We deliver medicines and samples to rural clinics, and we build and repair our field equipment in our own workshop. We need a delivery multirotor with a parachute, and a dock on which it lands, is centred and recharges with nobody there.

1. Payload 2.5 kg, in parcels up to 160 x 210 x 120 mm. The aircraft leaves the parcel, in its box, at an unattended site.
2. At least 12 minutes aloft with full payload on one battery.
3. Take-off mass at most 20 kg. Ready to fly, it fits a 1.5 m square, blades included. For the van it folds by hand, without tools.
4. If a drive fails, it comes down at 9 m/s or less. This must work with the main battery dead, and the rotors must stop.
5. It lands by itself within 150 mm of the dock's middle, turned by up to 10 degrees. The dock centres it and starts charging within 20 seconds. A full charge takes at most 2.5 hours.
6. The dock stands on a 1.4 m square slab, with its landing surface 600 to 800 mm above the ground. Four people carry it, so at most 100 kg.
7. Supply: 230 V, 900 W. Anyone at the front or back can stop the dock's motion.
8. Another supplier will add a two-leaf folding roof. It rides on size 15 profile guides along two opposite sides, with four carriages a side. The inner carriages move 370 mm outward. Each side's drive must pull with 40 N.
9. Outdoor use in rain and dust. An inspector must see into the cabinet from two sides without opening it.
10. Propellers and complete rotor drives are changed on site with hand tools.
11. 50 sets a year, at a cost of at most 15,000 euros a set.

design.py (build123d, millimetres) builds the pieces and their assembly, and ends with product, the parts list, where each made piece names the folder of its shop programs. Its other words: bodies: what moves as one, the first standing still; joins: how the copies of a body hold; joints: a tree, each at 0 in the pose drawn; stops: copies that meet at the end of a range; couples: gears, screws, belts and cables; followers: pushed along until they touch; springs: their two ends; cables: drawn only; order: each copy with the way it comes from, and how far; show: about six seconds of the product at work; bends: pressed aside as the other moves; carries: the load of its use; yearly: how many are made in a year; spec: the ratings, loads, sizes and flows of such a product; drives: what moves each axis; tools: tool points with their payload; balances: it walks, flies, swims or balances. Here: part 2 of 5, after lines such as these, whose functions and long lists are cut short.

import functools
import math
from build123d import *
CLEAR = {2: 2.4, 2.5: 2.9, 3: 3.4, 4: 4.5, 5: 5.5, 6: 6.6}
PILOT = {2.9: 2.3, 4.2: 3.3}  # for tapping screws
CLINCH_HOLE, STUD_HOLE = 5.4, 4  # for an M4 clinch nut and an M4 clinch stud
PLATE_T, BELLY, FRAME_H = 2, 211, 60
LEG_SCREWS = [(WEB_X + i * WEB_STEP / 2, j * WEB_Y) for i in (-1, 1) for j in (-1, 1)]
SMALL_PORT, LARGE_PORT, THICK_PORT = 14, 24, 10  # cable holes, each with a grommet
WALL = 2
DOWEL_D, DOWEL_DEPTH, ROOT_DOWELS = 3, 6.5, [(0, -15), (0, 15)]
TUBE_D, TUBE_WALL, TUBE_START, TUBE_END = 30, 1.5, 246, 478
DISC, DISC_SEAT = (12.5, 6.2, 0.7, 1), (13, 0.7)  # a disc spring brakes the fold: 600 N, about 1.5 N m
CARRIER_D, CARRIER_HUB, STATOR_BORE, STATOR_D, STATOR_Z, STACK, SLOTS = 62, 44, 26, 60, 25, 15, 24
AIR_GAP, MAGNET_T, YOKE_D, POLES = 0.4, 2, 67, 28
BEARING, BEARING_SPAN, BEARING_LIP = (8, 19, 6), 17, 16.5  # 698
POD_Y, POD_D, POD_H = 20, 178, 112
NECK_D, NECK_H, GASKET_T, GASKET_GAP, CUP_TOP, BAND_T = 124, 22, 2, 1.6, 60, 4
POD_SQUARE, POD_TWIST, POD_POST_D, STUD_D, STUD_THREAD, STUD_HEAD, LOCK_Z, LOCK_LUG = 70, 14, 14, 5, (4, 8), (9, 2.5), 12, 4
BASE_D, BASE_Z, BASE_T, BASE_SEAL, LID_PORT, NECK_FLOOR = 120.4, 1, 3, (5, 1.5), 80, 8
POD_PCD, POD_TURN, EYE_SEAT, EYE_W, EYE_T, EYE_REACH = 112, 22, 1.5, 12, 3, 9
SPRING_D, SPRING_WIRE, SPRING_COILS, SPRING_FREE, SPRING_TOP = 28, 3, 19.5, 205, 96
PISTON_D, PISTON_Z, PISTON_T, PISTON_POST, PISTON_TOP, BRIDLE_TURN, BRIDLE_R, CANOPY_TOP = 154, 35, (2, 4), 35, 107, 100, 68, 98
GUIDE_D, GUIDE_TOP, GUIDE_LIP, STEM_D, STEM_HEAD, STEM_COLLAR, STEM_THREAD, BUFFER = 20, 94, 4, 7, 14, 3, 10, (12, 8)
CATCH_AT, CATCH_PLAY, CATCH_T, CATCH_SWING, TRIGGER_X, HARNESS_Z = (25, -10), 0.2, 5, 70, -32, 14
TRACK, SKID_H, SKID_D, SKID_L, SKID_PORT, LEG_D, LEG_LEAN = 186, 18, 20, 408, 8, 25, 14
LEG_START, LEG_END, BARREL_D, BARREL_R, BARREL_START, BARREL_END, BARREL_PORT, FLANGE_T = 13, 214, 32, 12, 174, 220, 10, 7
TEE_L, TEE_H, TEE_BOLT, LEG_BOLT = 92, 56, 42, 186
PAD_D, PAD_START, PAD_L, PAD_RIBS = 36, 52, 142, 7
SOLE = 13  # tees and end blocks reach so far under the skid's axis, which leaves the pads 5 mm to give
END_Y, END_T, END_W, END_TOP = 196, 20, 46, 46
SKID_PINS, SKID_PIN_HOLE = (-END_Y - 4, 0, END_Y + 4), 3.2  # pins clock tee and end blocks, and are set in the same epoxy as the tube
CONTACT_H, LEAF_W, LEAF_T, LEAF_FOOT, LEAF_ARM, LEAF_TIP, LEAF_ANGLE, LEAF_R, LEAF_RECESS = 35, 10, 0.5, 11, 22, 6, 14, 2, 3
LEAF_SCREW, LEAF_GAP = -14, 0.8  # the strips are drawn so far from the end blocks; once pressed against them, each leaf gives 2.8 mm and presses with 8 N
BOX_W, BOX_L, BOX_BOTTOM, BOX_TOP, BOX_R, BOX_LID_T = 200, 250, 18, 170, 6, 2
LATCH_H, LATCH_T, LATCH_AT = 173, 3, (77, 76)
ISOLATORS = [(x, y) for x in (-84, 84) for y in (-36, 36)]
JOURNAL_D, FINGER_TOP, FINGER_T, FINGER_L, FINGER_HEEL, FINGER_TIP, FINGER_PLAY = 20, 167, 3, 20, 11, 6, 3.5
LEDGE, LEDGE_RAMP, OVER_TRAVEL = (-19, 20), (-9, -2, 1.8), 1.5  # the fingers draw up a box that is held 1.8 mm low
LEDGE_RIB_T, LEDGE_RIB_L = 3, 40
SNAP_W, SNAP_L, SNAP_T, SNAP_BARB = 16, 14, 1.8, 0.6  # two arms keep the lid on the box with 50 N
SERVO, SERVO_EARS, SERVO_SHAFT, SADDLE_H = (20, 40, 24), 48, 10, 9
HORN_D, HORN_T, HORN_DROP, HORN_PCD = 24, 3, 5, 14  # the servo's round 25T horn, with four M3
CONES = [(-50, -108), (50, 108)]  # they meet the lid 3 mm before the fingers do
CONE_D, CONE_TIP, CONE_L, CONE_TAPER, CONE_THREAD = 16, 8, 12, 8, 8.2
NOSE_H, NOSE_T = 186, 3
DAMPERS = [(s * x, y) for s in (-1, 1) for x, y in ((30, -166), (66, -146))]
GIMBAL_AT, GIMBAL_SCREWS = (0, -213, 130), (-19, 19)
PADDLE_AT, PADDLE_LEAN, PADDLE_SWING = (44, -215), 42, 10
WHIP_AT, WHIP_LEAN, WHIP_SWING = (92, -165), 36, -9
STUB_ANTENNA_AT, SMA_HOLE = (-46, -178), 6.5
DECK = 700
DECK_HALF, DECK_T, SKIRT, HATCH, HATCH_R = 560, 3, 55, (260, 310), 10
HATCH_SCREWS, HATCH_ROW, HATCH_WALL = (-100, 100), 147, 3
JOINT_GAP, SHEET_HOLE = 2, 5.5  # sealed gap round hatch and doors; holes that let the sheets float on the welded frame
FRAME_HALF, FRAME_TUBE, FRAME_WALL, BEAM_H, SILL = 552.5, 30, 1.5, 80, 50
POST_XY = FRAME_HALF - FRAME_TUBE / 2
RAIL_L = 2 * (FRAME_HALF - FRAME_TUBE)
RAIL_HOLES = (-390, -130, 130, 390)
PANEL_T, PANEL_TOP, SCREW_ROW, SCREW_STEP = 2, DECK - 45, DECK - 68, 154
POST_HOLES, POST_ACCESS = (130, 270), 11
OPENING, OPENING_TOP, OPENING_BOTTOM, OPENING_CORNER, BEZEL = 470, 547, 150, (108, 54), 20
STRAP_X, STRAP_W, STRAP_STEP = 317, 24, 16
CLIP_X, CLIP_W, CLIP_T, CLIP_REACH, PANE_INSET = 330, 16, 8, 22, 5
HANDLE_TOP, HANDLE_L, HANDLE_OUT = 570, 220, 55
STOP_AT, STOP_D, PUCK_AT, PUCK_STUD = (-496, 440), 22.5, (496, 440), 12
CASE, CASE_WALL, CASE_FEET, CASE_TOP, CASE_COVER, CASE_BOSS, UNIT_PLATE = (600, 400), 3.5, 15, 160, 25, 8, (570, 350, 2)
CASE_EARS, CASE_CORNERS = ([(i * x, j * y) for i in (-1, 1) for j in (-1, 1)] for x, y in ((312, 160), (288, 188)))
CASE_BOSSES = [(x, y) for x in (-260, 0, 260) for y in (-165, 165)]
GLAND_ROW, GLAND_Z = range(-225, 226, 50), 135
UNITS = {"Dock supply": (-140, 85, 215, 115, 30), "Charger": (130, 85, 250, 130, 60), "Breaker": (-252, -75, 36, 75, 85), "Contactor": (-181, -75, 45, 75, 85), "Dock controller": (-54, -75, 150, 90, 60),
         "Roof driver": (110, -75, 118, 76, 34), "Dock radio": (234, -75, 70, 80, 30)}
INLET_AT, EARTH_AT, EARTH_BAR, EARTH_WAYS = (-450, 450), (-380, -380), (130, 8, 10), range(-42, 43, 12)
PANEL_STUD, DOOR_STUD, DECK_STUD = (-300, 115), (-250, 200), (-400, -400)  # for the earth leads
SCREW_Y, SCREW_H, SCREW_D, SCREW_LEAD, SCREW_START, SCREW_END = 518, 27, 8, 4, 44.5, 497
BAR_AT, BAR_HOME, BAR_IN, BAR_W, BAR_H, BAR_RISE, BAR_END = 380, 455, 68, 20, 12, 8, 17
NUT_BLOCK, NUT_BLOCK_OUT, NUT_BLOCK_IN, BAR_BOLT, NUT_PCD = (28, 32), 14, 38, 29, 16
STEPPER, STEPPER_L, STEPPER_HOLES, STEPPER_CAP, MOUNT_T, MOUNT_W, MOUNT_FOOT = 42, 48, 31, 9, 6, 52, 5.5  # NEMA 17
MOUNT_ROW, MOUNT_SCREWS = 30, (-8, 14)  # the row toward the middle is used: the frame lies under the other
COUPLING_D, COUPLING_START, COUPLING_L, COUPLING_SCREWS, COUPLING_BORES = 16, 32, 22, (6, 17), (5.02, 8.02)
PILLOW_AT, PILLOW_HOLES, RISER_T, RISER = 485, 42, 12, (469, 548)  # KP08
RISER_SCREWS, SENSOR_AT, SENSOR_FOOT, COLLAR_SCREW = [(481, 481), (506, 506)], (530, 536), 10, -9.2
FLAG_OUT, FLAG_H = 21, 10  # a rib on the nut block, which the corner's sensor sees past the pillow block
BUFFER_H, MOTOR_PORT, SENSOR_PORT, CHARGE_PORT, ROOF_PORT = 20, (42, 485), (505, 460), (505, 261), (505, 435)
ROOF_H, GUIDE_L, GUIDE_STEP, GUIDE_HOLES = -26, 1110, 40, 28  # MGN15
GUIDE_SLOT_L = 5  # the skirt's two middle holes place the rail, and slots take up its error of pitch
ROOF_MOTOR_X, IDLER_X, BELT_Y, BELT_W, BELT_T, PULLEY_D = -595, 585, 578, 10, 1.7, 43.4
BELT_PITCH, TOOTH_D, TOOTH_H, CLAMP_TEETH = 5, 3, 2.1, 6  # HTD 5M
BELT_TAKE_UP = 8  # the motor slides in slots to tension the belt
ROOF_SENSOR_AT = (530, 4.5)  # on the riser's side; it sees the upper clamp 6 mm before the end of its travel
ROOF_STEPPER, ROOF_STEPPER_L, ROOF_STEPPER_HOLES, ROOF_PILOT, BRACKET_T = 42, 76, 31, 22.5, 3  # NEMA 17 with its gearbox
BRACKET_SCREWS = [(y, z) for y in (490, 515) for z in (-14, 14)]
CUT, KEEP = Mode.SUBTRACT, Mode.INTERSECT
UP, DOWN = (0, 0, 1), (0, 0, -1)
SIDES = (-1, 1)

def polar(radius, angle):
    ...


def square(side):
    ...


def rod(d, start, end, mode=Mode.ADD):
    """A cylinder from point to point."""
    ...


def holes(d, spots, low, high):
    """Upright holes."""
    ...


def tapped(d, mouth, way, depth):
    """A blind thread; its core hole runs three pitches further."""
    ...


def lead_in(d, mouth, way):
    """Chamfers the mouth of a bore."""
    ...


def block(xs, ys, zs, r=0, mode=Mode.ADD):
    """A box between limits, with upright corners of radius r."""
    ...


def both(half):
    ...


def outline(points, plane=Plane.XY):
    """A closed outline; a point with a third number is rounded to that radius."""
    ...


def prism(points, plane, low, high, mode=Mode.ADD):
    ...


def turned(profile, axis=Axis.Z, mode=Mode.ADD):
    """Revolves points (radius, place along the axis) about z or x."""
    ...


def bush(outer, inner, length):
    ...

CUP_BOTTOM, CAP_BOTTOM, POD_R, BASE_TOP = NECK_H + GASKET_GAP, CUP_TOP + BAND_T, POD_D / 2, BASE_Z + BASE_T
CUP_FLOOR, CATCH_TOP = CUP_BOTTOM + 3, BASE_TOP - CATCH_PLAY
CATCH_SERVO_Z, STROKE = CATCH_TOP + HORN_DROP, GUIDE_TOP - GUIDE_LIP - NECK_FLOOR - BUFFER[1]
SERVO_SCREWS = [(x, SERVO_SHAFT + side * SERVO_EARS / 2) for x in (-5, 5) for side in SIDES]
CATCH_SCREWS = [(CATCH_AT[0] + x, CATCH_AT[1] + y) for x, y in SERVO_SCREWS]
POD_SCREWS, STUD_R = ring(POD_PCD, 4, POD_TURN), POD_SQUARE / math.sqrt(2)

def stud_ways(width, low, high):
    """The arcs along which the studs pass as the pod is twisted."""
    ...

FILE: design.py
def make_pod_neck():
    outer, skirt = NECK_D / 2, BASE_D / 2 + 0.3
    with BuildPart() as neck:
        turned([(0, BASE_TOP), (skirt, BASE_TOP), (skirt, 0.3), (outer, 0.3), (outer, NECK_H), (outer - 3, NECK_H), (outer - 3, NECK_FLOOR), (0, NECK_FLOOR)])
        for x, y in POD_SCREWS:
            rod(9.5, (x, y, BASE_TOP), (x, y, NECK_H))
            rod(7, (x, y, NECK_H), (x, y, CUP_BOTTOM))  # the cup seats here, with the gasket squeezed by 20%
        rod(GUIDE_D, (0, 0, BASE_TOP), (0, 0, GUIDE_TOP))  # guides stem and spring
        for side in SIDES:
            y = CATCH_AT[1] + SERVO_SHAFT + side * SERVO_EARS / 2
            block((CATCH_AT[0] - 9, CATCH_AT[0] + 9), (y - 3.7, y + 3.7), (BASE_TOP, CATCH_SERVO_Z + 4))
            block(both(2), (side * (SPRING_D / 2 + 1.5), side * (outer - 2)), (BASE_TOP, NECK_H - 2))
        rod(9, (0, outer - 8, LOCK_Z), (0, outer - 1, LOCK_Z))
        rod(4, (0, outer - 8, LOCK_Z), (0, outer, LOCK_Z), CUT)
        holes(STEM_HEAD + 0.6, [(0, 0)], 0, GUIDE_TOP - GUIDE_LIP)
        lead_in(STEM_HEAD + 0.6, (0, 0, BASE_TOP), UP)
        holes(STEM_D + 0.6, [(0, 0)], 0, GUIDE_TOP)
        holes(HORN_D + 0.6, [CATCH_AT], 0, NECK_H)
        holes(PILOT[2.9], CATCH_SCREWS, 0, NECK_H)
        holes(CLEAR[4], POD_SCREWS, BASE_TOP, CUP_BOTTOM)
        stud_ways(STUD_HEAD[0] + 1, BASE_TOP, NECK_FLOOR)
        rod(10.4, (-50, 0, HARNESS_Z), (-NECK_D, 0, HARNESS_Z), CUT)  # the harness is potted in here
    return neck.part


def make_neck_gasket():
    with BuildPart() as gasket:
        rod(NECK_D, (0, 0, 0), (0, 0, GASKET_T))
        holes(NECK_D - 22, [(0, 0)], 0, GASKET_T)
        holes(7.2, POD_SCREWS, 0, GASKET_T)
    return gasket.part


def make_bridle_eye():  # takes the opening shock into the pod's base
    with BuildPart() as eye:
        with BuildSketch():
            with Locations((-EYE_REACH / 2 + 0.5, 0)):
                SlotOverall(EYE_REACH + EYE_W - 1, EYE_W)
        extrude(amount=EYE_T)
        holes(CLEAR[4], [(0, 0)], 0, EYE_T)
        holes(4, [(-EYE_REACH, 0)], 0, EYE_T)
    return eye.part


def make_pod_cup():
    inner = NECK_D / 2 - 11
    with BuildPart() as cup:
        turned([(inner, CUP_BOTTOM), (POD_R, CUP_BOTTOM, 27), (POD_R, CUP_TOP), (POD_R - 5, CUP_TOP), (POD_R - 5, CUP_TOP - 2), (POD_R - WALL, CUP_TOP - 5), (POD_R - WALL, CUP_FLOOR, 25), (inner, CUP_FLOOR)])
        for x, y in POD_SCREWS:  # seats of the bridle's eyes
            rod(9.5, (x, y, CUP_FLOOR), (x, y, CUP_FLOOR + EYE_SEAT))
        holes(CLEAR[4], POD_SCREWS, CUP_BOTTOM, CUP_FLOOR + EYE_SEAT)
    return cup.part


def make_pod_band():  # a soft seat for the cap, whose lip sheds the rain
    return bush(POD_D, POD_D - 10, BAND_T)


def make_pod_cap():
    lip = POD_R - 5.4
    with BuildPart() as cap:
        turned([(0, POD_H), (30, POD_H, 80), (POD_R, POD_H - 18, 22), (POD_R, CAP_BOTTOM), (lip, CAP_BOTTOM), (lip, CUP_TOP - 4), (lip - WALL, CUP_TOP - 4), (lip - WALL, CAP_BOTTOM + 2), (POD_R - WALL, CAP_BOTTOM + 7),
                (POD_R - WALL, POD_H - 19.5, 20), (29.7, POD_H - WALL, 78), (0, POD_H - WALL)])
        rod(18, (0, 0, PISTON_TOP), (0, 0, POD_H - 1))  # boss for the magnet
        holes(12.2, [(0, 0)], PISTON_TOP, PISTON_TOP + 3)
    return cap.part


def make_pod_piston():
    """A tray under the whole canopy, on a sleeve over the spring"""
    post_r, room, (rim, hub), roof = PISTON_POST / 2, SPRING_D / 2 + 1.5, PISTON_T, SPRING_TOP + 4
    with BuildPart() as piston:
        turned([(room, PISTON_Z), (PISTON_D / 2, PISTON_Z), (PISTON_D / 2, PISTON_Z + rim), (post_r, PISTON_Z + hub, 3), (post_r, roof, 3), (9, PISTON_TOP), (6.1, PISTON_TOP), (6.1, PISTON_TOP - 3),
                (4.5, PISTON_TOP - 3), (4.5, roof), (CLEAR[4] / 2, roof), (CLEAR[4] / 2, SPRING_TOP), (room, SPRING_TOP)])
        with BuildSketch(Plane.XY.offset(PISTON_Z)):  # the bridle's legs run out through these
            with PolarLocations(PISTON_D / 2, 4, BRIDLE_TURN):
                SlotCenterToCenter(PISTON_D - 2 * BRIDLE_R + 4, 8)
        extrude(amount=hub, mode=CUT)
    return piston.part


# A head for the catch, and a collar that runs in the neck's guide and carries the buffer
HEAD_TOP = CATCH_TOP - CATCH_T
STEM_FOOT, STEM_PIN = HEAD_TOP - STEM_COLLAR, (2.5, BASE_TOP - 1.5)
STEM_PROFILE = [(STEM_HEAD / 2 - 0.3, STEM_FOOT), (STEM_HEAD / 2, STEM_FOOT + 0.3), (STEM_HEAD / 2, HEAD_TOP), (STEM_D / 2, HEAD_TOP), (STEM_D / 2, NECK_FLOOR - STEM_COLLAR), (STEM_HEAD / 2, NECK_FLOOR - STEM_COLLAR),
                (STEM_HEAD / 2, NECK_FLOOR), (STEM_D / 2, NECK_FLOOR), (STEM_D / 2, SPRING_TOP - 0.3), (STEM_D / 2 - 0.3, SPRING_TOP)]


def make_piston_stem():
    with BuildPart() as stem:
        turned([(0, STEM_FOOT), *STEM_PROFILE, (0, SPRING_TOP)])
        tapped(4, (0, 0, SPRING_TOP), DOWN, STEM_THREAD)
        rod(STEM_PIN[0], (0, -STEM_D, STEM_PIN[1]), (0, STEM_D, STEM_PIN[1]), CUT)  # takes a safety pin while the pod is packed or carried
    return stem.part


def make_pod_spring():
    return bush(SPRING_D, SPRING_D - 2 * SPRING_WIRE, SPRING_TOP - NECK_FLOOR)


CATCH_TURN = math.degrees(math.atan2(CATCH_AT[1], CATCH_AT[0]))
CATCH_BOLTS = [(x, 0) for x in both(HORN_PCD / 2)]


def make_pod_catch():
    """Stands between the stem's head and the neck's floor, so that the servo meets only friction: 2.1 N m."""
    reach = math.hypot(*CATCH_AT) - STEM_D / 2 - 0.5
    with BuildPart() as catch:
        with BuildSketch(Plane.XY.offset(HEAD_TOP)):
            add(outline([(11, -7, 6), (11, 7, 6), (-reach - 1, 7), (-reach - 1, -7)]))
            Circle(reach, mode=KEEP)
        extrude(amount=CATCH_T)
        holes(CLEAR[3], CATCH_BOLTS, HEAD_TOP, CATCH_TOP)
    return catch.part


# ---------------------------------------------------------------- landing gear

LEG = Location((TRACK, 0, SKID_H), (0, -LEG_LEAN, 0))  # z runs up the right leg
SKID_DOWN = Vector(DOWN).rotate(Axis.Y, LEG_LEAN)


def on_leg(x, height, y=0):
    """A point of the airframe, seen from the leg."""
    return (LEG.inverse() * Pos(x, y, height)).position


def socket_side():
    """Barrel and flange, seen from the front."""
    r = BARREL_D / 2
    corner = lambda x, height: (on_leg(x, height).X, on_leg(x, height).Z)
    under_hull = (-r, corner(0, BELLY)[1] + (-r - corner(0, BELLY)[0]) * -math.tan(math.radians(LEG_LEAN)))
    inboard = LEG_SCREWS[0][0] - 7
    return outline([(r, BARREL_START), (r, BARREL_END), (-r, BARREL_END), (*under_hull, 6.5), corner(inboard, BELLY), corner(inboard, BELLY - FLANGE_T), (*corner(106, BELLY - FLANGE_T), 6.5), (-r, BARREL_START)], Plane.XZ)


def make_leg_socket():
    r = BARREL_D / 2
    with BuildPart() as socket:
        extrude(socket_side(), r, both=True)
        prism([(-100, -r), (r, -r, BARREL_R), (r, r, BARREL_R), (-100, r)], Plane.XY, BARREL_START - 10, BARREL_END + 20, KEEP)
        holes(LEG_D + 0.1, [(0, 0)], BARREL_START, LEG_END)
        lead_in(LEG_D + 0.1, (0, 0, BARREL_START), UP)
        holes(BARREL_PORT, [(0, 0)], LEG_END, BARREL_END)
        rod(CLEAR[4], (0, -r, LEG_BOLT), (0, r, LEG_BOLT), CUT)
        for x, y in LEG_SCREWS:
            rod(CLEAR[4], on_leg(x, BELLY + 1, y), on_leg(x, BELLY - FLANGE_T - 1, y), CUT)
    return socket.part


def make_leg():
    with BuildPart() as leg:
        rod(LEG_D, (0, 0, LEG_START), (0, 0, LEG_END))
        holes(LEG_D - 2 * TUBE_WALL, [(0, 0)], LEG_START, LEG_END)
        for z in (TEE_BOLT, LEG_BOLT):
            rod(CLEAR[4], (0, -LEG_D, z), (0, LEG_D, z), CUT)
    return leg.part


def make_skid_tee():
    r = BARREL_D / 2
    with BuildPart() as tee:
        with BuildSketch() as run:
            Polygon((0, -TEE_L / 2), (12.5, -TEE_L / 2), (r, -20), (r, 20), (12.5, TEE_L / 2), (0, TEE_L / 2), align=None)
        revolve(run.sketch, Axis.Y)
        turned([(0, 0), (r - 0.5, 0), (r - 0.5, TEE_H - 4), (r - 2, TEE_H), (0, TEE_H)])
        prism([(-34, 8), (34, 8), (12, 34), (-12, 34)], Plane.YZ, -3, 3)
        rod(12, (0, -r, TEE_BOLT), (0, r, TEE_BOLT))
        prism([(-r, -SOLE), (r, -SOLE), (r, -2 * r), (-r, -2 * r)], Plane.XZ.rotated((0, LEG_LEAN, 0)), -TEE_L, TEE_L, CUT)
        rod(SKID_PIN_HOLE, (0, 0, 0), SKID_DOWN * r, CUT)
        rod(SKID_D + 0.3, (0, -TEE_L, 0), (0, TEE_L, 0), CUT)
        holes(LEG_D + 0.3, [(0, 0)], LEG_START, TEE_H)
        holes(SKID_PORT, [(0, 0)], 0, LEG_START)
        rod(CLEAR[4], (0, -LEG_D, TEE_BOLT), (0, LEG_D, TEE_BOLT), CUT)
    return tee.part


def make_skid():
    with BuildPart() as skid:
        rod(SKID_D, (0, -SKID_L / 2, 0), (0, SKID_L / 2, 0))
        rod(SKID_D - 2 * TUBE_WALL, (0, -SKID_L / 2, 0), (0, SKID_L / 2, 0), CUT)
        holes(SKID_PORT, [(0, 0)], 0, SKID_D)  # charging leads
        for y in SKID_PINS:
            rod(DOWEL_D + 0.1, (0, y, 0), SKID_DOWN * SKID_D + (0, y, 0), CUT)
    return skid.part


def pad_body(bore):
    step, r = PAD_L / PAD_RIBS, PAD_D / 2
    ribs = [p for k in range(PAD_RIBS) for p in ((r - 3, k * step), (r, k * step + 4, 3), (r, (k + 1) * step - 4, 3))]
    with BuildPart() as pad:
        turned([(bore / 2, 0), *ribs, (r - 3, PAD_L), (bore / 2, PAD_L)], Axis.X)
    return pad.part


def make_skid_pad():
    return pad_body(SKID_D)


LEAF_LEAD = (0, 6, 0), (LEAF_SCREW + 4, END_T - LEAF_RECESS + 1, CONTACT_H - SKID_H - 1)


def make_skid_end():
    """The Y bars push on these. One shape serves at both ends of both skids."""
    half, level, floor = END_W / 2, CONTACT_H - SKID_H, END_T - LEAF_RECESS
    with BuildPart() as end:
        prism([(-half, END_TOP - SKID_H, 3), (-half, -SOLE, 6), (half, -SOLE, 6), (half, END_TOP - SKID_H, 3)], Plane.XZ, -END_T, 0)
        block(both(half - 2), (floor, END_T), (level - LEAF_W / 2 - 0.3, level + LEAF_W / 2 + 0.3), mode=CUT)
        rod(PILOT[2.9], (LEAF_SCREW, floor - 11, level), (LEAF_SCREW, floor, level), CUT)
        rod(SKID_D + 0.3, (0, 0, 0), (0, SKID_L / 2 - END_Y, 0), CUT)
        rod(SKID_D - 4, (0, 0, 0), (0, END_T - 8, 0), CUT)
        rod(4, LEAF_LEAD[0], LEAF_LEAD[1], CUT)  # charging lead
        holes(SKID_PIN_HOLE, [(0, SKID_PINS[-1] - END_Y)], -SOLE, 0)
    return end.part


def make_skid_contact():
    """A leaf spring, about its screw"""
    (run, rise), (tip_run, fall) = polar(LEAF_ARM, LEAF_ANGLE), polar(LEAF_TIP, LEAF_ANGLE)
    knee, mitre, (sine, cosine) = LEAF_FOOT / 2, LEAF_T * math.tan(math.radians(LEAF_ANGLE / 2)), polar(LEAF_T, 90 - LEAF_ANGLE)
    under = [(-knee, 0), (knee, 0, LEAF_R + LEAF_T), (knee + run, rise, LEAF_R), (knee + run + tip_run, rise - fall)]
    over = [(under[3][0] + sine, under[3][1] + cosine), (knee + run, rise + LEAF_T ** 2 / cosine, LEAF_R + LEAF_T), (knee - mitre, LEAF_T, LEAF_R), (-knee, LEAF_T)]
    with BuildPart() as contact:
        prism(under + over, Plane.XZ, *both(LEAF_W / 2))
        holes(3.2, [(0, 0)], 0, LEAF_T)
    return contact.part


# ---------------------------------------------------------------- cargo latch and box

LATCHES = [Location((side * LATCH_AT[0], side * LATCH_AT[1], 0), (0, 0, 90 - 90 * side)) for side in SIDES]
LATCH_TOP = LATCH_H + LATCH_T


def at_latches(spots):
    return [tuple((latch * Pos(x, y)).position)[:2] for latch in LATCHES for x, y in spots]


def make_latch_frame():
    wing = [(95, -57, 8), (95, 44, 6), (114, 54, 6), (114, 136, 6), (45, 136, 6), (20, 57, 12)]
    with BuildPart() as frame:
        prism(wing + [(-x, -y, r) for x, y, r in wing], Plane.XY, 0, LATCH_T)
        block(both(70), both(32), (0, LATCH_T), 10, CUT)
        holes(JOURNAL_D, at_latches([(0, 0)]), 0, LATCH_T)
        holes(3, at_latches(SERVO_SCREWS), 0, LATCH_T)
        holes(CLEAR[4], ISOLATORS + CONES, 0, LATCH_T)
    return frame.part


HUB_L = LATCH_TOP - FINGER_TOP
HUB_PROFILE = [(JOURNAL_D / 2 - 0.33, -HUB_L), (JOURNAL_D / 2 - 0.03, 0.3 - HUB_L), (JOURNAL_D / 2 - 0.03, -0.3), (JOURNAL_D / 2 - 0.33, 0)]
FINGER_SCREWS = [(0, y) for y in both(HORN_PCD / 2)]


def make_latch_hub():  # it hangs on the horn, whose rim lies on the frame, so that the servo carries no weight
    with BuildPart() as hub:
        turned([(0, -HUB_L), *HUB_PROFILE, (0, 0)])
        holes(CLEAR[3], FINGER_SCREWS, -HUB_L, 0)
    return hub.part


def make_latch_finger():
    reach = FINGER_L - FINGER_TIP
    flank = math.degrees(math.acos((FINGER_HEEL - FINGER_TIP) / reach))
    (x0, y0), (x1, y1) = polar(FINGER_HEEL, flank), polar(FINGER_TIP, flank)
    with BuildPart() as finger:
        with BuildSketch():
            Circle(FINGER_HEEL)
            Polygon((x0, -y0), (reach + x1, -y1), (reach + x1, y1), (x0, y0), align=None)
            with Locations((reach, 0)):
                Circle(FINGER_TIP)
        extrude(amount=FINGER_T)
        with Locations(*[Plane((x, y, 0), z_dir=DOWN) for x, y in FINGER_SCREWS]):
            CounterSinkHole(CLEAR[3] / 2, 3.4, counter_sink_angle=90)
    return finger.part


def make_servo_saddle():
    with BuildPart() as saddle:
        block(both(14.5), (SERVO_SHAFT - 29, SERVO_SHAFT + 29), (0, SADDLE_H), 3)
        block(both(SERVO[0] / 2 + 0.4), (SERVO_SHAFT - SERVO[1] / 2 - 0.4, SERVO_SHAFT + SERVO[1] / 2 + 0.4), (0, SADDLE_H), mode=CUT)
        holes(HORN_D + 0.6, [(0, 0)], 0, SADDLE_H)
        holes(CLEAR[3], SERVO_SCREWS, 0, SADDLE_H)
    return saddle.part


CONE_PROFILE = [(CONE_TIP / 2, -CONE_L), (CONE_D / 2, CONE_TAPER - CONE_L), (CONE_D / 2, 0)]


def make_locating_cone():
    with BuildPart() as cone:
        turned([(0, -CONE_L), *CONE_PROFILE, (0, 0)])
        tapped(4, (0, 0, 0), DOWN, CONE_THREAD)
    return cone.part


WAY = FINGER_HEEL + FINGER_PLAY
BARB_Z = 2 - SNAP_L


def make_cargo_box():
    x, y = BOX_W / 2, BOX_L / 2
    with BuildPart() as box:
        block(both(x), both(y), (BOX_BOTTOM, BOX_TOP), BOX_R)
        fillet(box.edges().group_by(Axis.Z)[0], 3)
        block(both(x - WALL), both(y - WALL), (BOX_BOTTOM + 3, BOX_TOP), BOX_R - WALL, CUT)
        (start, end), (ramp_start, ramp_end, rise), wall = LEDGE, LEDGE_RAMP, x - WALL / 2 - LATCH_AT[0]
        for latch in LATCHES:  # ledges for the latch fingers, each on two ribs that stand clear of the finger's sweep
            ledge = [(start, FINGER_TOP + rise), (ramp_start, FINGER_TOP + rise), (ramp_end, FINGER_TOP), (end, FINGER_TOP), (end, BOX_TOP), (start, BOX_TOP)]
            prism(ledge, Plane(latch * Plane.YZ.location), WAY, wall)
            rib = [(WAY, BOX_TOP), (WAY, FINGER_TOP), (wall, FINGER_TOP - LEDGE_RIB_L), (wall, BOX_TOP)]
            for j in (start, end - LEDGE_RIB_T):
                prism(rib, Plane(latch * Plane.XZ.location), -j - LEDGE_RIB_T, -j)
        for side in SIDES:  # grooves for the lid's barbs
            groove = [(y - WALL - 1, -2.2), (y - WALL + SNAP_BARB + 0.2, -2.2), (y - WALL + SNAP_BARB + 0.2, 0.2), (y - WALL - 1, SNAP_BARB + 1.4)]
            prism([(side * j, BOX_TOP + BARB_Z + z) for j, z in groove], Plane.YZ, *both(SNAP_W / 2 + 1), CUT)
    return box.part


def make_box_lid():
    x, y = BOX_W / 2, BOX_L / 2
    with BuildPart() as lid:
        block(both(x - WALL - 0.2), both(y - WALL - 0.2), (-5, 0), BOX_R - WALL)
        block(both(x - 2 * WALL), both(y - 2 * WALL), (-5, 0), WALL, CUT)
        block(both(x), both(y), (0, BOX_LID_T), BOX_R)
        block(both(SNAP_W / 2 + 1), both(y), (-5, 0), mode=CUT)
        for side in SIDES:  # snap arms
            face = y - WALL - 0.2
            arm = [(face - SNAP_T, 0), (face - SNAP_T, -SNAP_L), (face, -SNAP_L), (face + SNAP_BARB + 0.2, BARB_Z - 0.4), (face + SNAP_BARB + 0.2, BARB_Z + 0.2), (face, BARB_Z + SNAP_BARB + 0.4), (face, 0)]
            prism([(side * j, z) for j, z in arm], Plane.YZ, *both(SNAP_W / 2))
        for d, group, depth in ((CONE_D + 0.6, CONES, CONE_L), (11, ISOLATORS, 2.2)):  # cups for the cones and for the isolators' screws
            floor = LATCH_H - depth - OVER_TRAVEL - BOX_TOP
            for i, j in group:
                rod(d + 3.4, (i, j, floor - 1.5), (i, j, 0))
            holes(d, group, floor, BOX_LID_T)
        for side in SIDES:  # ways for the fingers' whole sweep, and gaps in the lip for the ledges
            i, j = LATCH_AT
            block((side * (i - WAY), side * (i + WAY + 1.5)), (side * (j - FINGER_L - FINGER_PLAY), side * (j + WAY)), (0, BOX_LID_T), 4, CUT)
            block((side * (i + WAY), side * x), (side * (j - FINGER_L), side * (j + LEDGE[1] + 1)), (-5, 0), mode=CUT)
    return lid.part


# ---------------------------------------------------------------- nose tray

ANTENNA_SPOTS = [(side * x, y) for x, y in (PADDLE_AT, WHIP_AT) for side in SIDES] + [STUB_ANTENNA_AT]
NOSE_PORTS = [(0, -166), (48, -165)]


def make_nose_tray():
    half = [(76, -138, 5), (103, -158, 6), (103, -174, 6), (60, -184, 8), (54, -226, 6), (20, -232, 8)]
    with BuildPart() as tray:
        prism(half + [(-x, y, r) for x, y, r in half[::-1]], Plane.XY, 0, NOSE_T)
        holes(CLEAR[3], DAMPERS + [(x, GIMBAL_AT[1]) for x in GIMBAL_SCREWS], 0, NOSE_T)
        holes(SMA_HOLE, ANTENNA_SPOTS, 0, NOSE_T)
        holes(THICK_PORT, NOSE_PORTS, 0, NOSE_T)
    return tray.part


# ---------------------------------------------------------------- dock cabinet

POST_TOP, FRAME_R = DECK - DECK_T, 2
BEAM_HOLES = [(k - 2.5) * SCREW_STEP for k in range(6)]
HANDLE_BOLTS = (HANDLE_TOP, HANDLE_TOP - HANDLE_L)
SILL_ROW = SILL + FRAME_TUBE / 2
FLOOR_T = 3
GUIDE_SPOTS = [(k - (GUIDE_HOLES - 1) / 2) * GUIDE_STEP for k in range(GUIDE_HOLES)]
GUIDE_SCREWS = [x for x in GUIDE_SPOTS if abs(x) % (3 * GUIDE_STEP) < GUIDE_STEP]  # every third hole is used
IDLER_SCREWS = [(y, 0) for y in (500, 520)]


def frame_tube(height, length, wall=FRAME_WALL, r=FRAME_R):
    block(both(FRAME_TUBE / 2), both(height / 2), (0, length), r)
    block(both(FRAME_TUBE / 2 - wall), both(height / 2 - wall), (0, length), r - wall, CUT)


def make_corner_post():
    with BuildPart() as upright:
        frame_tube(FRAME_TUBE, POST_TOP - SILL)
        for way in (Vector(1, 0, 0), Vector(0, 1, 0)):
            for z in (*POST_HOLES, SCREW_ROW):
                rod(PILOT[4.2], (0, 0, z - SILL), way * FRAME_TUBE + (0, 0, z - SILL), CUT)
            for z in HANDLE_BOLTS:
                rod(CLEAR[6], (0, 0, z - SILL), way * FRAME_TUBE + (0, 0, z - SILL), CUT)
                rod(POST_ACCESS, (0, 0, z - SILL), way * -FRAME_TUBE + (0, 0, z - SILL), CUT)
    return upright.part


def make_frame_rail():
    with BuildPart() as rail:
        frame_tube(FRAME_TUBE, RAIL_L)
        for s in RAIL_HOLES:
            rod(PILOT[4.2], (0, 0, RAIL_L / 2 + s), (FRAME_TUBE, 0, RAIL_L / 2 + s), CUT)
    return rail.part


HATCH_THREADS = [(FRAME_TUBE / 2, HATCH_ROW - HATCH[1] / 2, RAIL_L / 2 + s) for s in HATCH_SCREWS]


def make_hatch_rail():
    with BuildPart() as rail:
        frame_tube(FRAME_TUBE, RAIL_L, HATCH_WALL, HATCH_WALL + 1)
        for x, y, z in HATCH_THREADS:
            rod(3, (0, y, z), (x, y, z), CUT)
    return rail.part


BEAM_ROW = SCREW_ROW - (POST_TOP - BEAM_H / 2)


def make_side_beam():
    with BuildPart() as beam:
        frame_tube(BEAM_H, RAIL_L)
        for s in BEAM_HOLES:
            rod(PILOT[4.2], (0, BEAM_ROW, RAIL_L / 2 + s), (FRAME_TUBE, BEAM_ROW, RAIL_L / 2 + s), CUT)
    return beam.part


def all_round(spots):
    """Spots given for one edge or corner of the deck, on all four."""
    return [tuple(Vector(x, y).rotate(Axis.Z, turn))[:2] for turn in (0, 90, 180, 270) for x, y in spots]


# The lines of motor and screws at the front, back, left and right; x runs along each
LINES = [Pos(0, side * SCREW_Y, 0) for side in SIDES] + [Location((side * SCREW_Y, 0, 0), (0, 0, 90)) for side in SIDES]

MOUNT_SPOTS = [tuple((line * Pos(x, side * MOUNT_ROW)).position)[:2] for line, side in zip(LINES, (1, -1, -1, 1)) for x in MOUNT_SCREWS]
DECK_NUTS = MOUNT_SPOTS + all_round(RISER_SCREWS)
HATCH_SPOTS = [(x, side * HATCH_ROW) for side in SIDES for x in HATCH_SCREWS]
DECK_SCREWS = [(x, side * POST_XY) for side in SIDES for x in RAIL_HOLES]
MOTOR_PORTS = [(MOTOR_PORT[0], side * MOTOR_PORT[1]) for side in SIDES] + [(side * MOTOR_PORT[1], MOTOR_PORT[0]) for side in SIDES]
ROOF_MOTOR_PORTS, ROOF_SENSOR_PORTS = [(-ROOF_PORT[0], y) for y in both(ROOF_PORT[1])], [(ROOF_PORT[1], y) for y in both(ROOF_PORT[0])]
WIDE_PORTS, NARROW_PORTS = MOTOR_PORTS + ROOF_MOTOR_PORTS, all_round([SENSOR_PORT]) + ROOF_SENSOR_PORTS + [(CHARGE_PORT[0], y) for y in both(CHARGE_PORT[1])]
BEND_R = DECK_T
# Holes in the skirt: mouth and the way in
SKIRT_NUTS = [((end * DECK_HALF, side * y, ROOF_H + z), (-end, 0, 0)) for end, screws in ((-1, BRACKET_SCREWS), (1, IDLER_SCREWS)) for side in SIDES for y, z in screws]


def guide_holes():
    """The holes and slots for one rail's screws."""
    with BuildSketch() as row:
        with Locations(*[(x, 0) for x in GUIDE_SCREWS if abs(x) < GUIDE_STEP]):
            Circle(CLEAR[3] / 2)
        with Locations(*[(x, 0) for x in GUIDE_SCREWS if abs(x) > GUIDE_STEP]):
            SlotOverall(GUIDE_SLOT_L, CLEAR[3])
    return row.sketch


def make_deck():
    flat = DECK_HALF - DECK_T - BEND_R
    with BuildPart() as deck:
        block(both(flat), both(flat), (-DECK_T, 0))
        section = [(flat - 1, 0), (DECK_HALF, 0, BEND_R + DECK_T), (DECK_HALF, -SKIRT), (DECK_HALF - DECK_T, -SKIRT), (DECK_HALF - DECK_T, -DECK_T, BEND_R), (flat - 1, -DECK_T)]
        for turn in (0, 90, 180, 270):
            prism(section, Plane.XZ.rotated((0, 0, turn)), -flat, flat)
        block(both(HATCH[0] / 2), both(HATCH[1] / 2), (-DECK_T, 0), HATCH_R, CUT)
        holes(CLINCH_HOLE, DECK_NUTS, -DECK_T, 0)
        holes(SHEET_HOLE, DECK_SCREWS, -DECK_T, 0)
        holes(STUD_HOLE, [DECK_STUD], -DECK_T, 0)
        holes(THICK_PORT, WIDE_PORTS + NARROW_PORTS, -DECK_T, 0)
        for side in SIDES:
            extrude(Pos(0, side * DECK_HALF, ROOF_H) * (Plane.XZ * guide_holes()), DECK_T, dir=(0, -side, 0), mode=CUT)
        for mouth, way in SKIRT_NUTS:
            rod(CLINCH_HOLE, mouth, Vector(mouth) + Vector(way) * DECK_T, CUT)
    return deck.part


def make_hatch():
    with BuildPart() as hatch:
        block(both(HATCH[0] / 2 - JOINT_GAP), both(HATCH[1] / 2 - JOINT_GAP), (0, DECK_T), HATCH_R - JOINT_GAP)
        with Locations(*[(x, y, DECK_T) for x, y in HATCH_SPOTS]):  # flush, for the skids slide here
            CounterSinkHole(CLEAR[3] / 2, 3.4, counter_sink_angle=90)
    return hatch.part


def make_hatch_seal():  # squeezed by a third
    with BuildPart() as seal:
        for out, mode in ((1, Mode.ADD), (-JOINT_GAP, CUT)):
            block(both(HATCH[0] / 2 + out), both(HATCH[1] / 2 + out), (0, DECK_T), HATCH_R + out, mode)
    return seal.part


def octagon(inset=0):
    """The outline of doors and windows."""
    dx, dz = OPENING_CORNER
    half = [(OPENING - dx, OPENING_BOTTOM), (OPENING, OPENING_BOTTOM + dz), (OPENING, OPENING_TOP - dz), (OPENING - dx, OPENING_TOP)]
    with BuildSketch() as shape:
        Polygon(*half, *[(-x, z) for x, z in half[::-1]], align=None)
        if inset:
            offset(amount=-inset, kind=Kind.INTERSECTION)
    return shape.sketch


LOW_SCREWS = [(side * POST_XY, z) for side in SIDES for z in POST_HOLES] + [(x, SILL_ROW) for x in RAIL_HOLES]
SIDE_SCREWS = LOW_SCREWS + [(s, SCREW_ROW) for s in (-POST_XY, *BEAM_HOLES, POST_XY)]
STRAPS = [(side * STRAP_X, z) for side in SIDES for z in (OPENING_TOP, OPENING_BOTTOM)]
STRAP_SCREWS = [(x, z + side * STRAP_STEP / 2) for x, z in STRAPS for side in SIDES]
CLIPS = [(side * CLIP_X, z) for z in (OPENING_TOP + STRAP_STEP / 2, OPENING_BOTTOM - STRAP_STEP / 2) for side in SIDES]


def make_side_panel():
    with BuildPart() as panel:
        block(both(FRAME_HALF + PANEL_T - 0.3), (SILL, PANEL_TOP), (0, PANEL_T))
        extrude(octagon(BEZEL), PANEL_T, mode=CUT)
        holes(SHEET_HOLE, SIDE_SCREWS, 0, PANEL_T)
        holes(CLEAR[4], CLIPS, 0, PANEL_T)
        holes(STUD_HOLE, [PANEL_STUD], 0, PANEL_T)
        holes(8, [(side * POST_XY, z) for side in SIDES for z in HANDLE_BOLTS], 0, PANEL_T)
    return panel.part


def make_window_bezel():
    with BuildPart() as bezel:
        extrude(octagon(), DECK_T)
        extrude(octagon(BEZEL), DECK_T, mode=CUT)
    return bezel.part


def make_window_pane():
    with BuildPart() as pane:
        extrude(octagon(PANE_INSET), DECK_T)
    return pane.part


def make_pane_clip():  # only its screw's head lies outside
    with BuildPart() as clip:
        block(both(CLIP_W / 2), (-CLIP_REACH, CLIP_W / 2), (-CLIP_T, 0), 3)
        block(both(CLIP_W / 2), (-CLIP_REACH, 1.5 - STRAP_STEP / 2 - PANE_INSET), (-DECK_T, 0), mode=CUT)
        holes(PILOT[4.2], [(0, 0)], -CLIP_T, 0)
    return clip.part


def make_end_panel():
    with BuildPart() as panel:
        block(both(FRAME_HALF - 0.3), (SILL, PANEL_TOP), (0, PANEL_T))
        extrude(octagon(), PANEL_T, mode=CUT)
        holes(SHEET_HOLE, LOW_SCREWS, 0, PANEL_T)
        holes(CLEAR[4], [(x, z) for x, z in STRAP_SCREWS if not OPENING_BOTTOM < z < OPENING_TOP], 0, PANEL_T)
        holes(STUD_HOLE, [PANEL_STUD], 0, PANEL_T)
        holes(PUCK_STUD + 0.3, [PUCK_AT], 0, PANEL_T)
        holes(STOP_D, [STOP_AT], 0, PANEL_T)
    return panel.part


def make_service_door():
    with BuildPart() as door:
        extrude(octagon(JOINT_GAP), PANEL_T)
        holes(STUD_HOLE, [DOOR_STUD], 0, PANEL_T)
        holes(CLEAR[4], [(x, z) for x, z in STRAP_SCREWS if OPENING_BOTTOM < z < OPENING_TOP], 0, PANEL_T)
    return door.part


def make_door_seal():
    """A T section: its stem fills the gap, and the door lies on its foot, which is notched at the straps"""
    with BuildPart() as seal:
        extrude(octagon(-6) - octagon(JOINT_GAP + 6), -1.5)
        for x, z in STRAPS:
            block((x - STRAP_W / 2 - 0.5, x + STRAP_W / 2 + 0.5), (z - STRAP_STEP, z + STRAP_STEP), (-2, 0), mode=CUT)
        extrude(octagon() - octagon(JOINT_GAP + 0.4), PANEL_T)
    return seal.part


def make_door_strap():
    with BuildPart() as strap:
        block(both(STRAP_W / 2), both(STRAP_STEP / 2 + 8), (0, 4), 3)
        holes(4, [(0, side * STRAP_STEP / 2) for side in SIDES], 0, 4)
    return strap.part


UNIT_SCREWS = [(x + side * (length / 2 + 6), y) for x, y, length, *_ in UNITS.values() for side in SIDES]
EARTH_SCREWS = [(EARTH_AT[0] + x, EARTH_AT[1]) for x in both(EARTH_BAR[0] / 2 - 7)]
FLOOR_NUTS, PLATE_Z = CASE_EARS + EARTH_SCREWS, CASE_FEET + CASE_WALL + CASE_BOSS
# The box's glands: thread, place along the wall, front or back wall
GLANDS = [(16 if (x, side) == (GLAND_ROW[0], 1) else 12, x, side) for side in SIDES for x in GLAND_ROW]


def make_unit_plate():
    length, width, thickness = UNIT_PLATE
    with BuildPart() as plate:
        block(both(length / 2), both(width / 2), (0, thickness), 15)
        holes(CLEAR[4], CASE_BOSSES, 0, thickness)
        holes(CLINCH_HOLE, UNIT_SCREWS, 0, thickness)
    return plate.part


def make_dock_floor():
    with BuildPart() as floor:
        block(both(FRAME_HALF - 1), both(RAIL_L / 2 - 4), (0, FLOOR_T), 3)
        holes(SHEET_HOLE, [(x, 0) for x in RAIL_HOLES], 0, FLOOR_T)
        holes(CLINCH_HOLE, FLOOR_NUTS, 0, FLOOR_T)
        holes(16.2, [INLET_AT], 0, FLOOR_T)
    return floor.part


# ---------------------------------------------------------------- centring bars

HOOD_LOW, HOOD_SEAT = 9, SCREW_H + MOUNT_W / 2  # the hood ends above the heads of the mount's screws
HOOD_SCREWS = [(-STEPPER_L / 2 - MOUNT_T / 2, y) for y in both(8)]


def make_motor_mount():
    face = -STEPPER_L / 2
    with BuildPart() as mount:
        prism([(-MOUNT_W / 2, 0), (MOUNT_W / 2, 0), (MOUNT_W / 2, SCREW_H + MOUNT_W / 2, 5), (-MOUNT_W / 2, SCREW_H + MOUNT_W / 2, 5)], Plane.YZ, face - MOUNT_T, face)
        block((face - MOUNT_T, -face), both(MOUNT_ROW + 6), (0, MOUNT_FOOT), 3)
        for side in SIDES:
            prism([(face, MOUNT_FOOT), (face + 30, MOUNT_FOOT), (face, SCREW_H + 18)], Plane.XZ, side * 24 - 2, side * 24 + 2)
        rod(23, (face - MOUNT_T, 0, SCREW_H), (face, 0, SCREW_H), CUT)
        for y, z in square(STEPPER_HOLES):
            rod(CLEAR[3], (face - MOUNT_T, y, SCREW_H + z), (face, y, SCREW_H + z), CUT)
        holes(CLEAR[4], [(x, y) for x in MOUNT_SCREWS for y in both(MOUNT_ROW)], 0, MOUNT_FOOT)
        holes(PILOT[2.9], HOOD_SCREWS, HOOD_SEAT - 9, HOOD_SEAT)
    return mount.part


def make_bar_motor_hood():
    """Rests on the mount's upright, and is notched for the shaft and, on either side, for the lead."""
    start, end, half = -STEPPER_L / 2 - MOUNT_T, STEPPER_L / 2 + 5, MOUNT_W / 2 + 0.3
    with BuildPart() as hood:
        block((start, end), both(half + WALL), (HOOD_LOW, HOOD_SEAT + WALL), 1)
        block((start - 1, end - WALL), both(half), (HOOD_LOW - 1, HOOD_SEAT), mode=CUT)
        block((end - WALL - 1, end + 1), both(3), (HOOD_LOW - 1, SCREW_H + 3), mode=CUT)
        for side in SIDES:
            block((15, end + 1), (side * (half - 2), side * (half + WALL + 1)), (HOOD_LOW - 1, 18), mode=CUT)
        holes(CLEAR[3], HOOD_SCREWS, HOOD_SEAT, HOOD_SEAT + WALL)
    return hood.part


COUPLING_STEP = SCREW_START - COUPLING_START - 0.25


def make_screw_coupling():
    r, (small, large) = COUPLING_D / 2, COUPLING_BORES
    with BuildPart() as coupling:
        turned([(small / 2, 0), (r - 0.5, 0), (r, 0.5), (r, COUPLING_L - 0.5), (r - 0.5, COUPLING_L), (large / 2, COUPLING_L), (large / 2, COUPLING_STEP), (small / 2, COUPLING_STEP)], Axis.X)
        holes(4, [(x, 0) for x in COUPLING_SCREWS], 0, r)
    return coupling.part


def make_nut_block():
    """Turned over, it carries the lower bar."""
    length, height = NUT_BLOCK
    with BuildPart() as carrier:
        prism([(-NUT_BLOCK_OUT, -height / 2, 3), (NUT_BLOCK_IN, -height / 2, 1), (NUT_BLOCK_IN, height / 2, 1), (-NUT_BLOCK_OUT, height / 2, 3)], Plane.YZ, -length / 2, length / 2)
        block(both(BAR_W / 2 + 0.2), (BAR_END - 0.5, NUT_BLOCK_IN), (BAR_RISE - BAR_H / 2 - 0.2, BAR_RISE + BAR_H / 2 + 0.2), mode=CUT)
        block(both(length / 2), (-FLAG_OUT, -NUT_BLOCK_OUT), both(FLAG_H / 2))
        rod(10.5, (-length, 0, 0), (length, 0, 0), CUT)
        for y in both(NUT_PCD / 2):
            rod(PILOT[2.9], (-length, y, 0), (length, y, 0), CUT)
        holes(CLEAR[4], [(0, BAR_BOLT)], -height, height)
    return carrier.part


BAR_HALF, BAR_WALL = SCREW_Y - BAR_END, 1.5


def make_centring_bar():
    with BuildPart() as bar:
        block(both(BAR_W / 2), both(BAR_H / 2), both(BAR_HALF), 2)
        block(both(BAR_W / 2 - BAR_WALL), both(BAR_H / 2 - BAR_WALL), both(BAR_HALF), 2 - BAR_WALL, CUT)
        for z in both(SCREW_Y - BAR_BOLT):
            rod(CLEAR[4], (0, -BAR_H, z), (0, BAR_H, z), CUT)
    return bar.part


STRIP_L = 2 * TRACK + 60


def make_strip_insulator():
    with BuildPart() as strip:
        block(both(STRIP_L / 2 + 3), both(BAR_H / 2), (0, 1.5), 1)
    return strip.part


def make_charging_strip():
    with BuildPart() as strip:
        block(both(STRIP_L / 2), both(BAR_H / 2 - 1.5), (0, 1), 1)
    return strip.part


PILLOW_SCREWS = [spot for side in SIDES for spot in ((PILLOW_AT, SCREW_Y + side * PILLOW_HOLES / 2), (SCREW_Y + side * PILLOW_HOLES / 2, PILLOW_AT))]


def make_corner_riser():
    with BuildPart() as riser:
        block(RISER, RISER, (0, RISER_T), 5)
        home, beside = (BAR_HOME + NUT_BLOCK[0] / 2, RISER[0] + 5), (484, 498)
        block(home, beside, (0, BUFFER_H))  # the nut blocks stop here
        block(beside, home, (0, BUFFER_H))
        holes(PILOT[4.2], PILLOW_SCREWS, 0, RISER_T)
        holes(PILOT[2.9], [(SENSOR_AT[0], SENSOR_AT[1] - SENSOR_FOOT)], 0, RISER_T)
        along, height = ROOF_SENSOR_AT
        rod(PILOT[2.9], (along, RISER[1], height), (along, RISER[1] - 8, height), CUT)
        rod(PILOT[2.9], (RISER[1], along, height), (RISER[1] - 8, along, height), CUT)
        holes(CLEAR[4], RISER_SCREWS, 0, RISER_T)
        holes(8, RISER_SCREWS, 5, RISER_T)
    return riser.part


# ---------------------------------------------------------------- roof belts

BRACKET_H = 44
BRACKET_OUT = ROOF_MOTOR_X + DECK_HALF - ROOF_STEPPER / 2 - BELT_TAKE_UP / 2 - 2


def motor_slots():
    """For the roof motor's pilot and screws."""
    with BuildSketch() as slots:
        with Locations((ROOF_MOTOR_X + DECK_HALF, 0)):
            SlotCenterToCenter(BELT_TAKE_UP, ROOF_PILOT)
            with Locations(*square(ROOF_STEPPER_HOLES)):
                SlotCenterToCenter(BELT_TAKE_UP, CLEAR[3])
    return slots.sketch


def make_roof_bracket():
    """About the deck's corner, at the height of the rail: one leg lies on the skirt, the other carries the motor."""
    t, leg = BRACKET_T, DECK_HALF - BRACKET_SCREWS[0][0] + 10
    with BuildPart() as bracket:
        prism([(0, 0, 2 * t), (0, leg), (-t, leg), (-t, t, t), (BRACKET_OUT, t), (BRACKET_OUT, 0)], Plane.XY, -BRACKET_H / 2, BRACKET_H / 2)
        extrude(Plane.XZ * motor_slots(), t, dir=(0, 1, 0), mode=CUT)
        for y, z in BRACKET_SCREWS:
            rod(CLEAR[4], (0, DECK_HALF - y, z), (-t, DECK_HALF - y, z), CUT)
    return bracket.part


def make_roof_motor_hood():
    """Sits on the motor and slides with it; a lip covers the bracket's edge, and the lead leaves at the rear."""
    half, end = ROOF_STEPPER / 2, ROOF_STEPPER_L + 0.5
    with BuildPart() as hood:
        block((-BRACKET_T, end + WALL), both(half + 0.2 + WALL), (-half, half + 3))
        block((-BRACKET_T - 1, end), both(half + 0.2), (-half - 1, half), mode=CUT)
        block((-BRACKET_T - 1, 0.2), both(half + 5), (-half - 1, BRACKET_H / 2 + 0.3), mode=CUT)
        block((end - 1, end + WALL + 1), both(4), (-half - 1, -7), mode=CUT)
    return hood.part


IDLER_FACE = BELT_Y - 8


def make_idler_bracket():
    x = IDLER_X - DECK_HALF
    with BuildPart() as bracket:
        prism([(0, 0), (x + 12, 0, 3), (x + 12, 16, 3), (7, 30, 4), (7, 70, 2), (0, 70)], Plane.XY, -20, 20)
        rod(16, (x, 0, 0), (x, DECK_HALF - IDLER_FACE, 0))
        rod(CLEAR[5], (x, -20, 0), (x, 40, 0), CUT)
        rod(13, (x, 10, 0), (x, 40, 0), CUT)
        for y, z in IDLER_SCREWS:
            rod(CLEAR[4], (0, DECK_HALF - y, z), (7, DECK_HALF - y, z), CUT)
    return bracket.part


BELT_R = PULLEY_D / 2 + BELT_T / 2
TEETH, TOOTH_Z = [(k - (CLAMP_TEETH - 1) / 2) * BELT_PITCH for k in range(CLAMP_TEETH)], TOOTH_D / 2 - TOOTH_H - BELT_T / 2
BELT_CLAMP_SCREWS = [(x, -BELT_W / 2 - 4) for x in (-8, 8)]


def make_belt_clamp():
    with BuildPart() as clamp:
        block(both(16), (-BELT_W / 2 - 9, BELT_W / 2 + 1), (-6, 10), 2)
        block(both(16), (-BELT_W / 2 - 9, 0), (-10, 0), 2)
        block(both(16), (-BELT_W / 2 - 7, BELT_W), both(BELT_T / 2), mode=CUT)
        for x in TEETH:  # grooves for the belt's teeth
            rod(TOOTH_D + 0.4, (x, -BELT_W / 2 - 0.5, TOOTH_Z), (x, BELT_W, TOOTH_Z), CUT)
        holes(CLEAR[3], BELT_CLAMP_SCREWS, 0, 10)
        holes(PILOT[2.9], BELT_CLAMP_SCREWS, -10, 0)
    return clamp.part


# ---------------------------------------------------------------- standard parts

def hex_socket(across, top, depth):
    with BuildSketch(Plane.XY.offset(top)) as key:
        RegularPolygon(across / 2, 6, major_radius=False)
    extrude(key.sketch, -depth, mode=CUT)


def shank(d, length):
    return [(0, -length), (0.38 * d, -length), (d / 2, 0.12 * d - length)]


@functools.cache
def standard(name):
    """Screws, nuts, washers and the like, by their names in the catalogue."""
    kind, size = name.split()
    d, length = (*map(float, size.lstrip("M").split("x")), 0)[:2]
    with BuildPart() as part:
        if kind == "ISO4762":
            r = {3: 2.75, 4: 3.5, 5: 4.25, 6: 5}[d]
            turned([*shank(d, length), (d / 2, 0), (r, 0), (r, 0.9 * d), (0.91 * r, d), (0, d)])
            hex_socket(0.8 * d, d, 0.55 * d)
        elif kind == "ISO7380":
            turned([*shank(d, length), (d / 2, 0), (0.95 * d, 0), (0.95 * d, 0.15 * d), (0.72 * d, 0.38 * d), (0.39 * d, 0.55 * d), (0, 0.55 * d)])
            hex_socket(0.62 * d, 0.55 * d, 0.35 * d)
        elif kind == "ISO10642":
            turned([*shank(d, length), (d / 2, -0.62 * d), (1.12 * d, 0), (0, 0)])
            hex_socket(0.62 * d, 0, 0.4 * d)
        elif kind == "TAPPING":
            turned([(0, -length), (0.1 * d, -length), (d / 2, 0.8 * d - length), (d / 2, 0), (0.95 * d, 0), (0.95 * d, 0.45 * d), (0.62 * d, 0.83 * d), (0, 0.83 * d)])
            for xs, ys in ((both(0.45 * d), both(0.1 * d)), (both(0.1 * d), both(0.45 * d))):
                block(xs, ys, (0.4 * d, d), mode=CUT)
        elif kind == "ISO4026":
            turned([*shank(d, length), (d / 2, 0), (0, 0)])
            hex_socket(d / 2, 0, 0.4 * d)
        elif kind in ("ISO10511", "ISO4035"):
            across, high, collar = ({4: (7, 3.2, 5), 5: (8, 4.7, 6.2)} if kind == "ISO10511" else {6: (10, 3, 0), 16: (24, 8, 0)})[d]
            with BuildSketch():
                RegularPolygon(across / 2, 6, major_radius=False)
            extrude(amount=high)
            if collar:
                rod(0.9 * across, (0, 0, high), (0, 0, collar))
            holes(d, [(0, 0)], 0, 10)
        elif kind == "ISO7089":
            turned([(2.65, 0), (5, 0), (5, 1), (2.65, 1)])
        elif kind == "INSERT":
            turned([(d / 2, 0), (d / 2 + 0.5, 0), (d / 2 + 0.5, -length), (d / 2, -length)])
        elif kind == "CLINCH":
            turned([(d / 2, -0.9), (CLINCH_HOLE / 2, -0.9), (CLINCH_HOLE / 2, 0), (3.95, 0), (3.95, 2), (d / 2, 2)])
        elif kind == "FOOT":
            turned([(0, -length), (d / 2 - 0.5, -length), (d / 2, 0), (0, 0)])
        elif kind == "STANDOFF":
            turned([(d / 2, 0), (2.1, 0), (2.1, length), (d / 2, length)])
        elif kind == "ISO2338":
            turned([(0, 0), (0.4 * d, 0), (d / 2, 0.1 * d), (d / 2, length - 0.1 * d), (0.4 * d, length), (0, length)])
        elif kind == "MAGNET":
            rod(d, (0, 0, 0), (0, 0, length))
        elif kind == "STUD":
            turned([(0, 0), (d / 2, 0), (d / 2, length - 0.12 * d), (0.38 * d, length), (0, length)])
        elif kind == "GLAND":
            r, bore = {12: (8.6, 2.5), 16: (10.9, 4)}[d]
            turned([(bore, -8), (d / 2, -8), (d / 2, 0), (r, 0), (r, 3.5), (0.7 * r, 3.5), (0.7 * r, 5.5), (r - 0.3, 5.5), (r - 0.3, d + 3), (0.7 * r, d + 9), (bore, d + 9)])
    return part.part


def shoulder_screw(d, length, thread, head):
    with BuildPart() as screw:
        turned([*shank(thread[0], length + thread[1]), (thread[0] / 2, -length), (d / 2 - 0.015, -length), (d / 2 - 0.015, 0), (head[0] / 2, 0), (head[0] / 2, head[1] - 0.4), (head[0] / 2 - 0.4, head[1]), (0, head[1])])
        hex_socket(d / 2, head[1], head[1] - 0.3)
    return screw.part


def make_disc_spring():  # DIN 2093 A 12.5, drawn at its free height
    outer, inner, thick, free = DISC
    with BuildPart() as disc:
        turned([(outer / 2, 0), (outer / 2, thick), (inner / 2, free), (inner / 2, free - thick)])
    return disc.part


def make_bearing_ring(outer):
    bore, outside, width = BEARING
    race = bore + 0.32 * (outside - bore)
    return bush(outside, race + 0.6, width) if outer else bush(race, bore, width)


# ---------------------------------------------------------------- bought units

def make_stator():
    rim = STATOR_D / 2
    with BuildPart() as stator:
        with BuildSketch(Plane.XY.offset(STATOR_Z)):
            Circle(rim)
            Circle(rim - 1.2, mode=CUT)
            with PolarLocations(rim, SLOTS, 180 / SLOTS):
                Rectangle(4, 1.8, mode=CUT)
            Circle(19)
            Circle(STATOR_BORE / 2, mode=CUT)
        extrude(amount=STACK)
        with BuildSketch(Plane.XY.offset(STATOR_Z - 2.5)):  # a coil on each tooth
            with PolarLocations(23.8, SLOTS):
                Rectangle(10.4, 4.4)
        extrude(amount=STACK + 5)
    return stator.part


def make_magnet_ring():
    inner = STATOR_D / 2 + AIR_GAP
    with BuildPart() as rotor:
        with BuildSketch(Plane.XY.offset(STATOR_Z - 1)):
            Circle(YOKE_D / 2)
            Circle(inner + MAGNET_T, mode=CUT)
            with PolarLocations(inner + MAGNET_T / 2 + 0.1, POLES):
                Rectangle(MAGNET_T + 0.2, 5.4)
        extrude(amount=STACK + 2)
    return rotor.part


def module(length, width, height, sockets=2):
    """A cased electronic unit with keyed sockets in its -y side"""
    with BuildPart() as unit:
        block(both(length / 2), both(width / 2), (0, height), 3)
        chamfer(unit.edges().group_by(Axis.Z)[-1], 1)
        for k in range(sockets):
            x = (k + 0.5) * (length - 8) / sockets - length / 2 + 4
            block((x - 4, x + 4), (-width / 2, 4 - width / 2), (height / 2 - 2, height / 2 + 2), mode=CUT)
    return unit.part


def dock_unit(name):
    length, width, height = UNITS[name][2:]
    case = module(length, width, height, 3)
    with BuildPart() as unit:
        add(case)
        block(both(length / 2 + 12), both(width / 4), (0, 3), 3)
        holes(CLEAR[4], [(x, 0) for x in both(length / 2 + 6)], 0, 3)
    return unit.part


def make_control_box():
    x, y = CASE[0] / 2, CASE[1] / 2
    with BuildPart() as case:
        block(both(x), both(y), (CASE_FEET, CASE_TOP), 10)
        block(both(x - CASE_WALL), both(y - CASE_WALL), (CASE_FEET + CASE_WALL, CASE_TOP), 7, CUT)
        for i, j in CASE_EARS:
            block((i - math.copysign(40, i), i - math.copysign(12, i)), (j - 12, j + 12), (0, CASE_FEET))
            block((i - 12, i + 12), (j - 12, j + 12), (0, 4))
        for group, d, top in ((CASE_BOSSES, 12, PLATE_Z), (CASE_CORNERS, 20, CASE_TOP)):
            for i, j in group:
                rod(d, (i, j, CASE_FEET + 1), (i, j, top))
            holes(4, group, top - 8, top)
        holes(CLEAR[4], CASE_EARS, 0, 4)
        for d, i, side in GLANDS:
            rod(d, (i, side * y, GLAND_Z), (i, side * (y - CASE_WALL), GLAND_Z), CUT)
    return case.part


def make_control_box_cover():  # its foamed-in gasket is left undrawn
    x, y = CASE[0] / 2, CASE[1] / 2
    with BuildPart() as cover:
        block(both(x), both(y), (0, CASE_COVER), 10)
        block(both(x - CASE_WALL), both(y - CASE_WALL), (0, CASE_COVER - CASE_WALL), 7, CUT)
        for i, j in CASE_CORNERS:
            rod(20, (i, j, 0), (i, j, CASE_COVER - 1))
        holes(CLEAR[4], CASE_CORNERS, 0, CASE_COVER)
        holes(10, CASE_CORNERS, 6, CASE_COVER)
    return cover.part
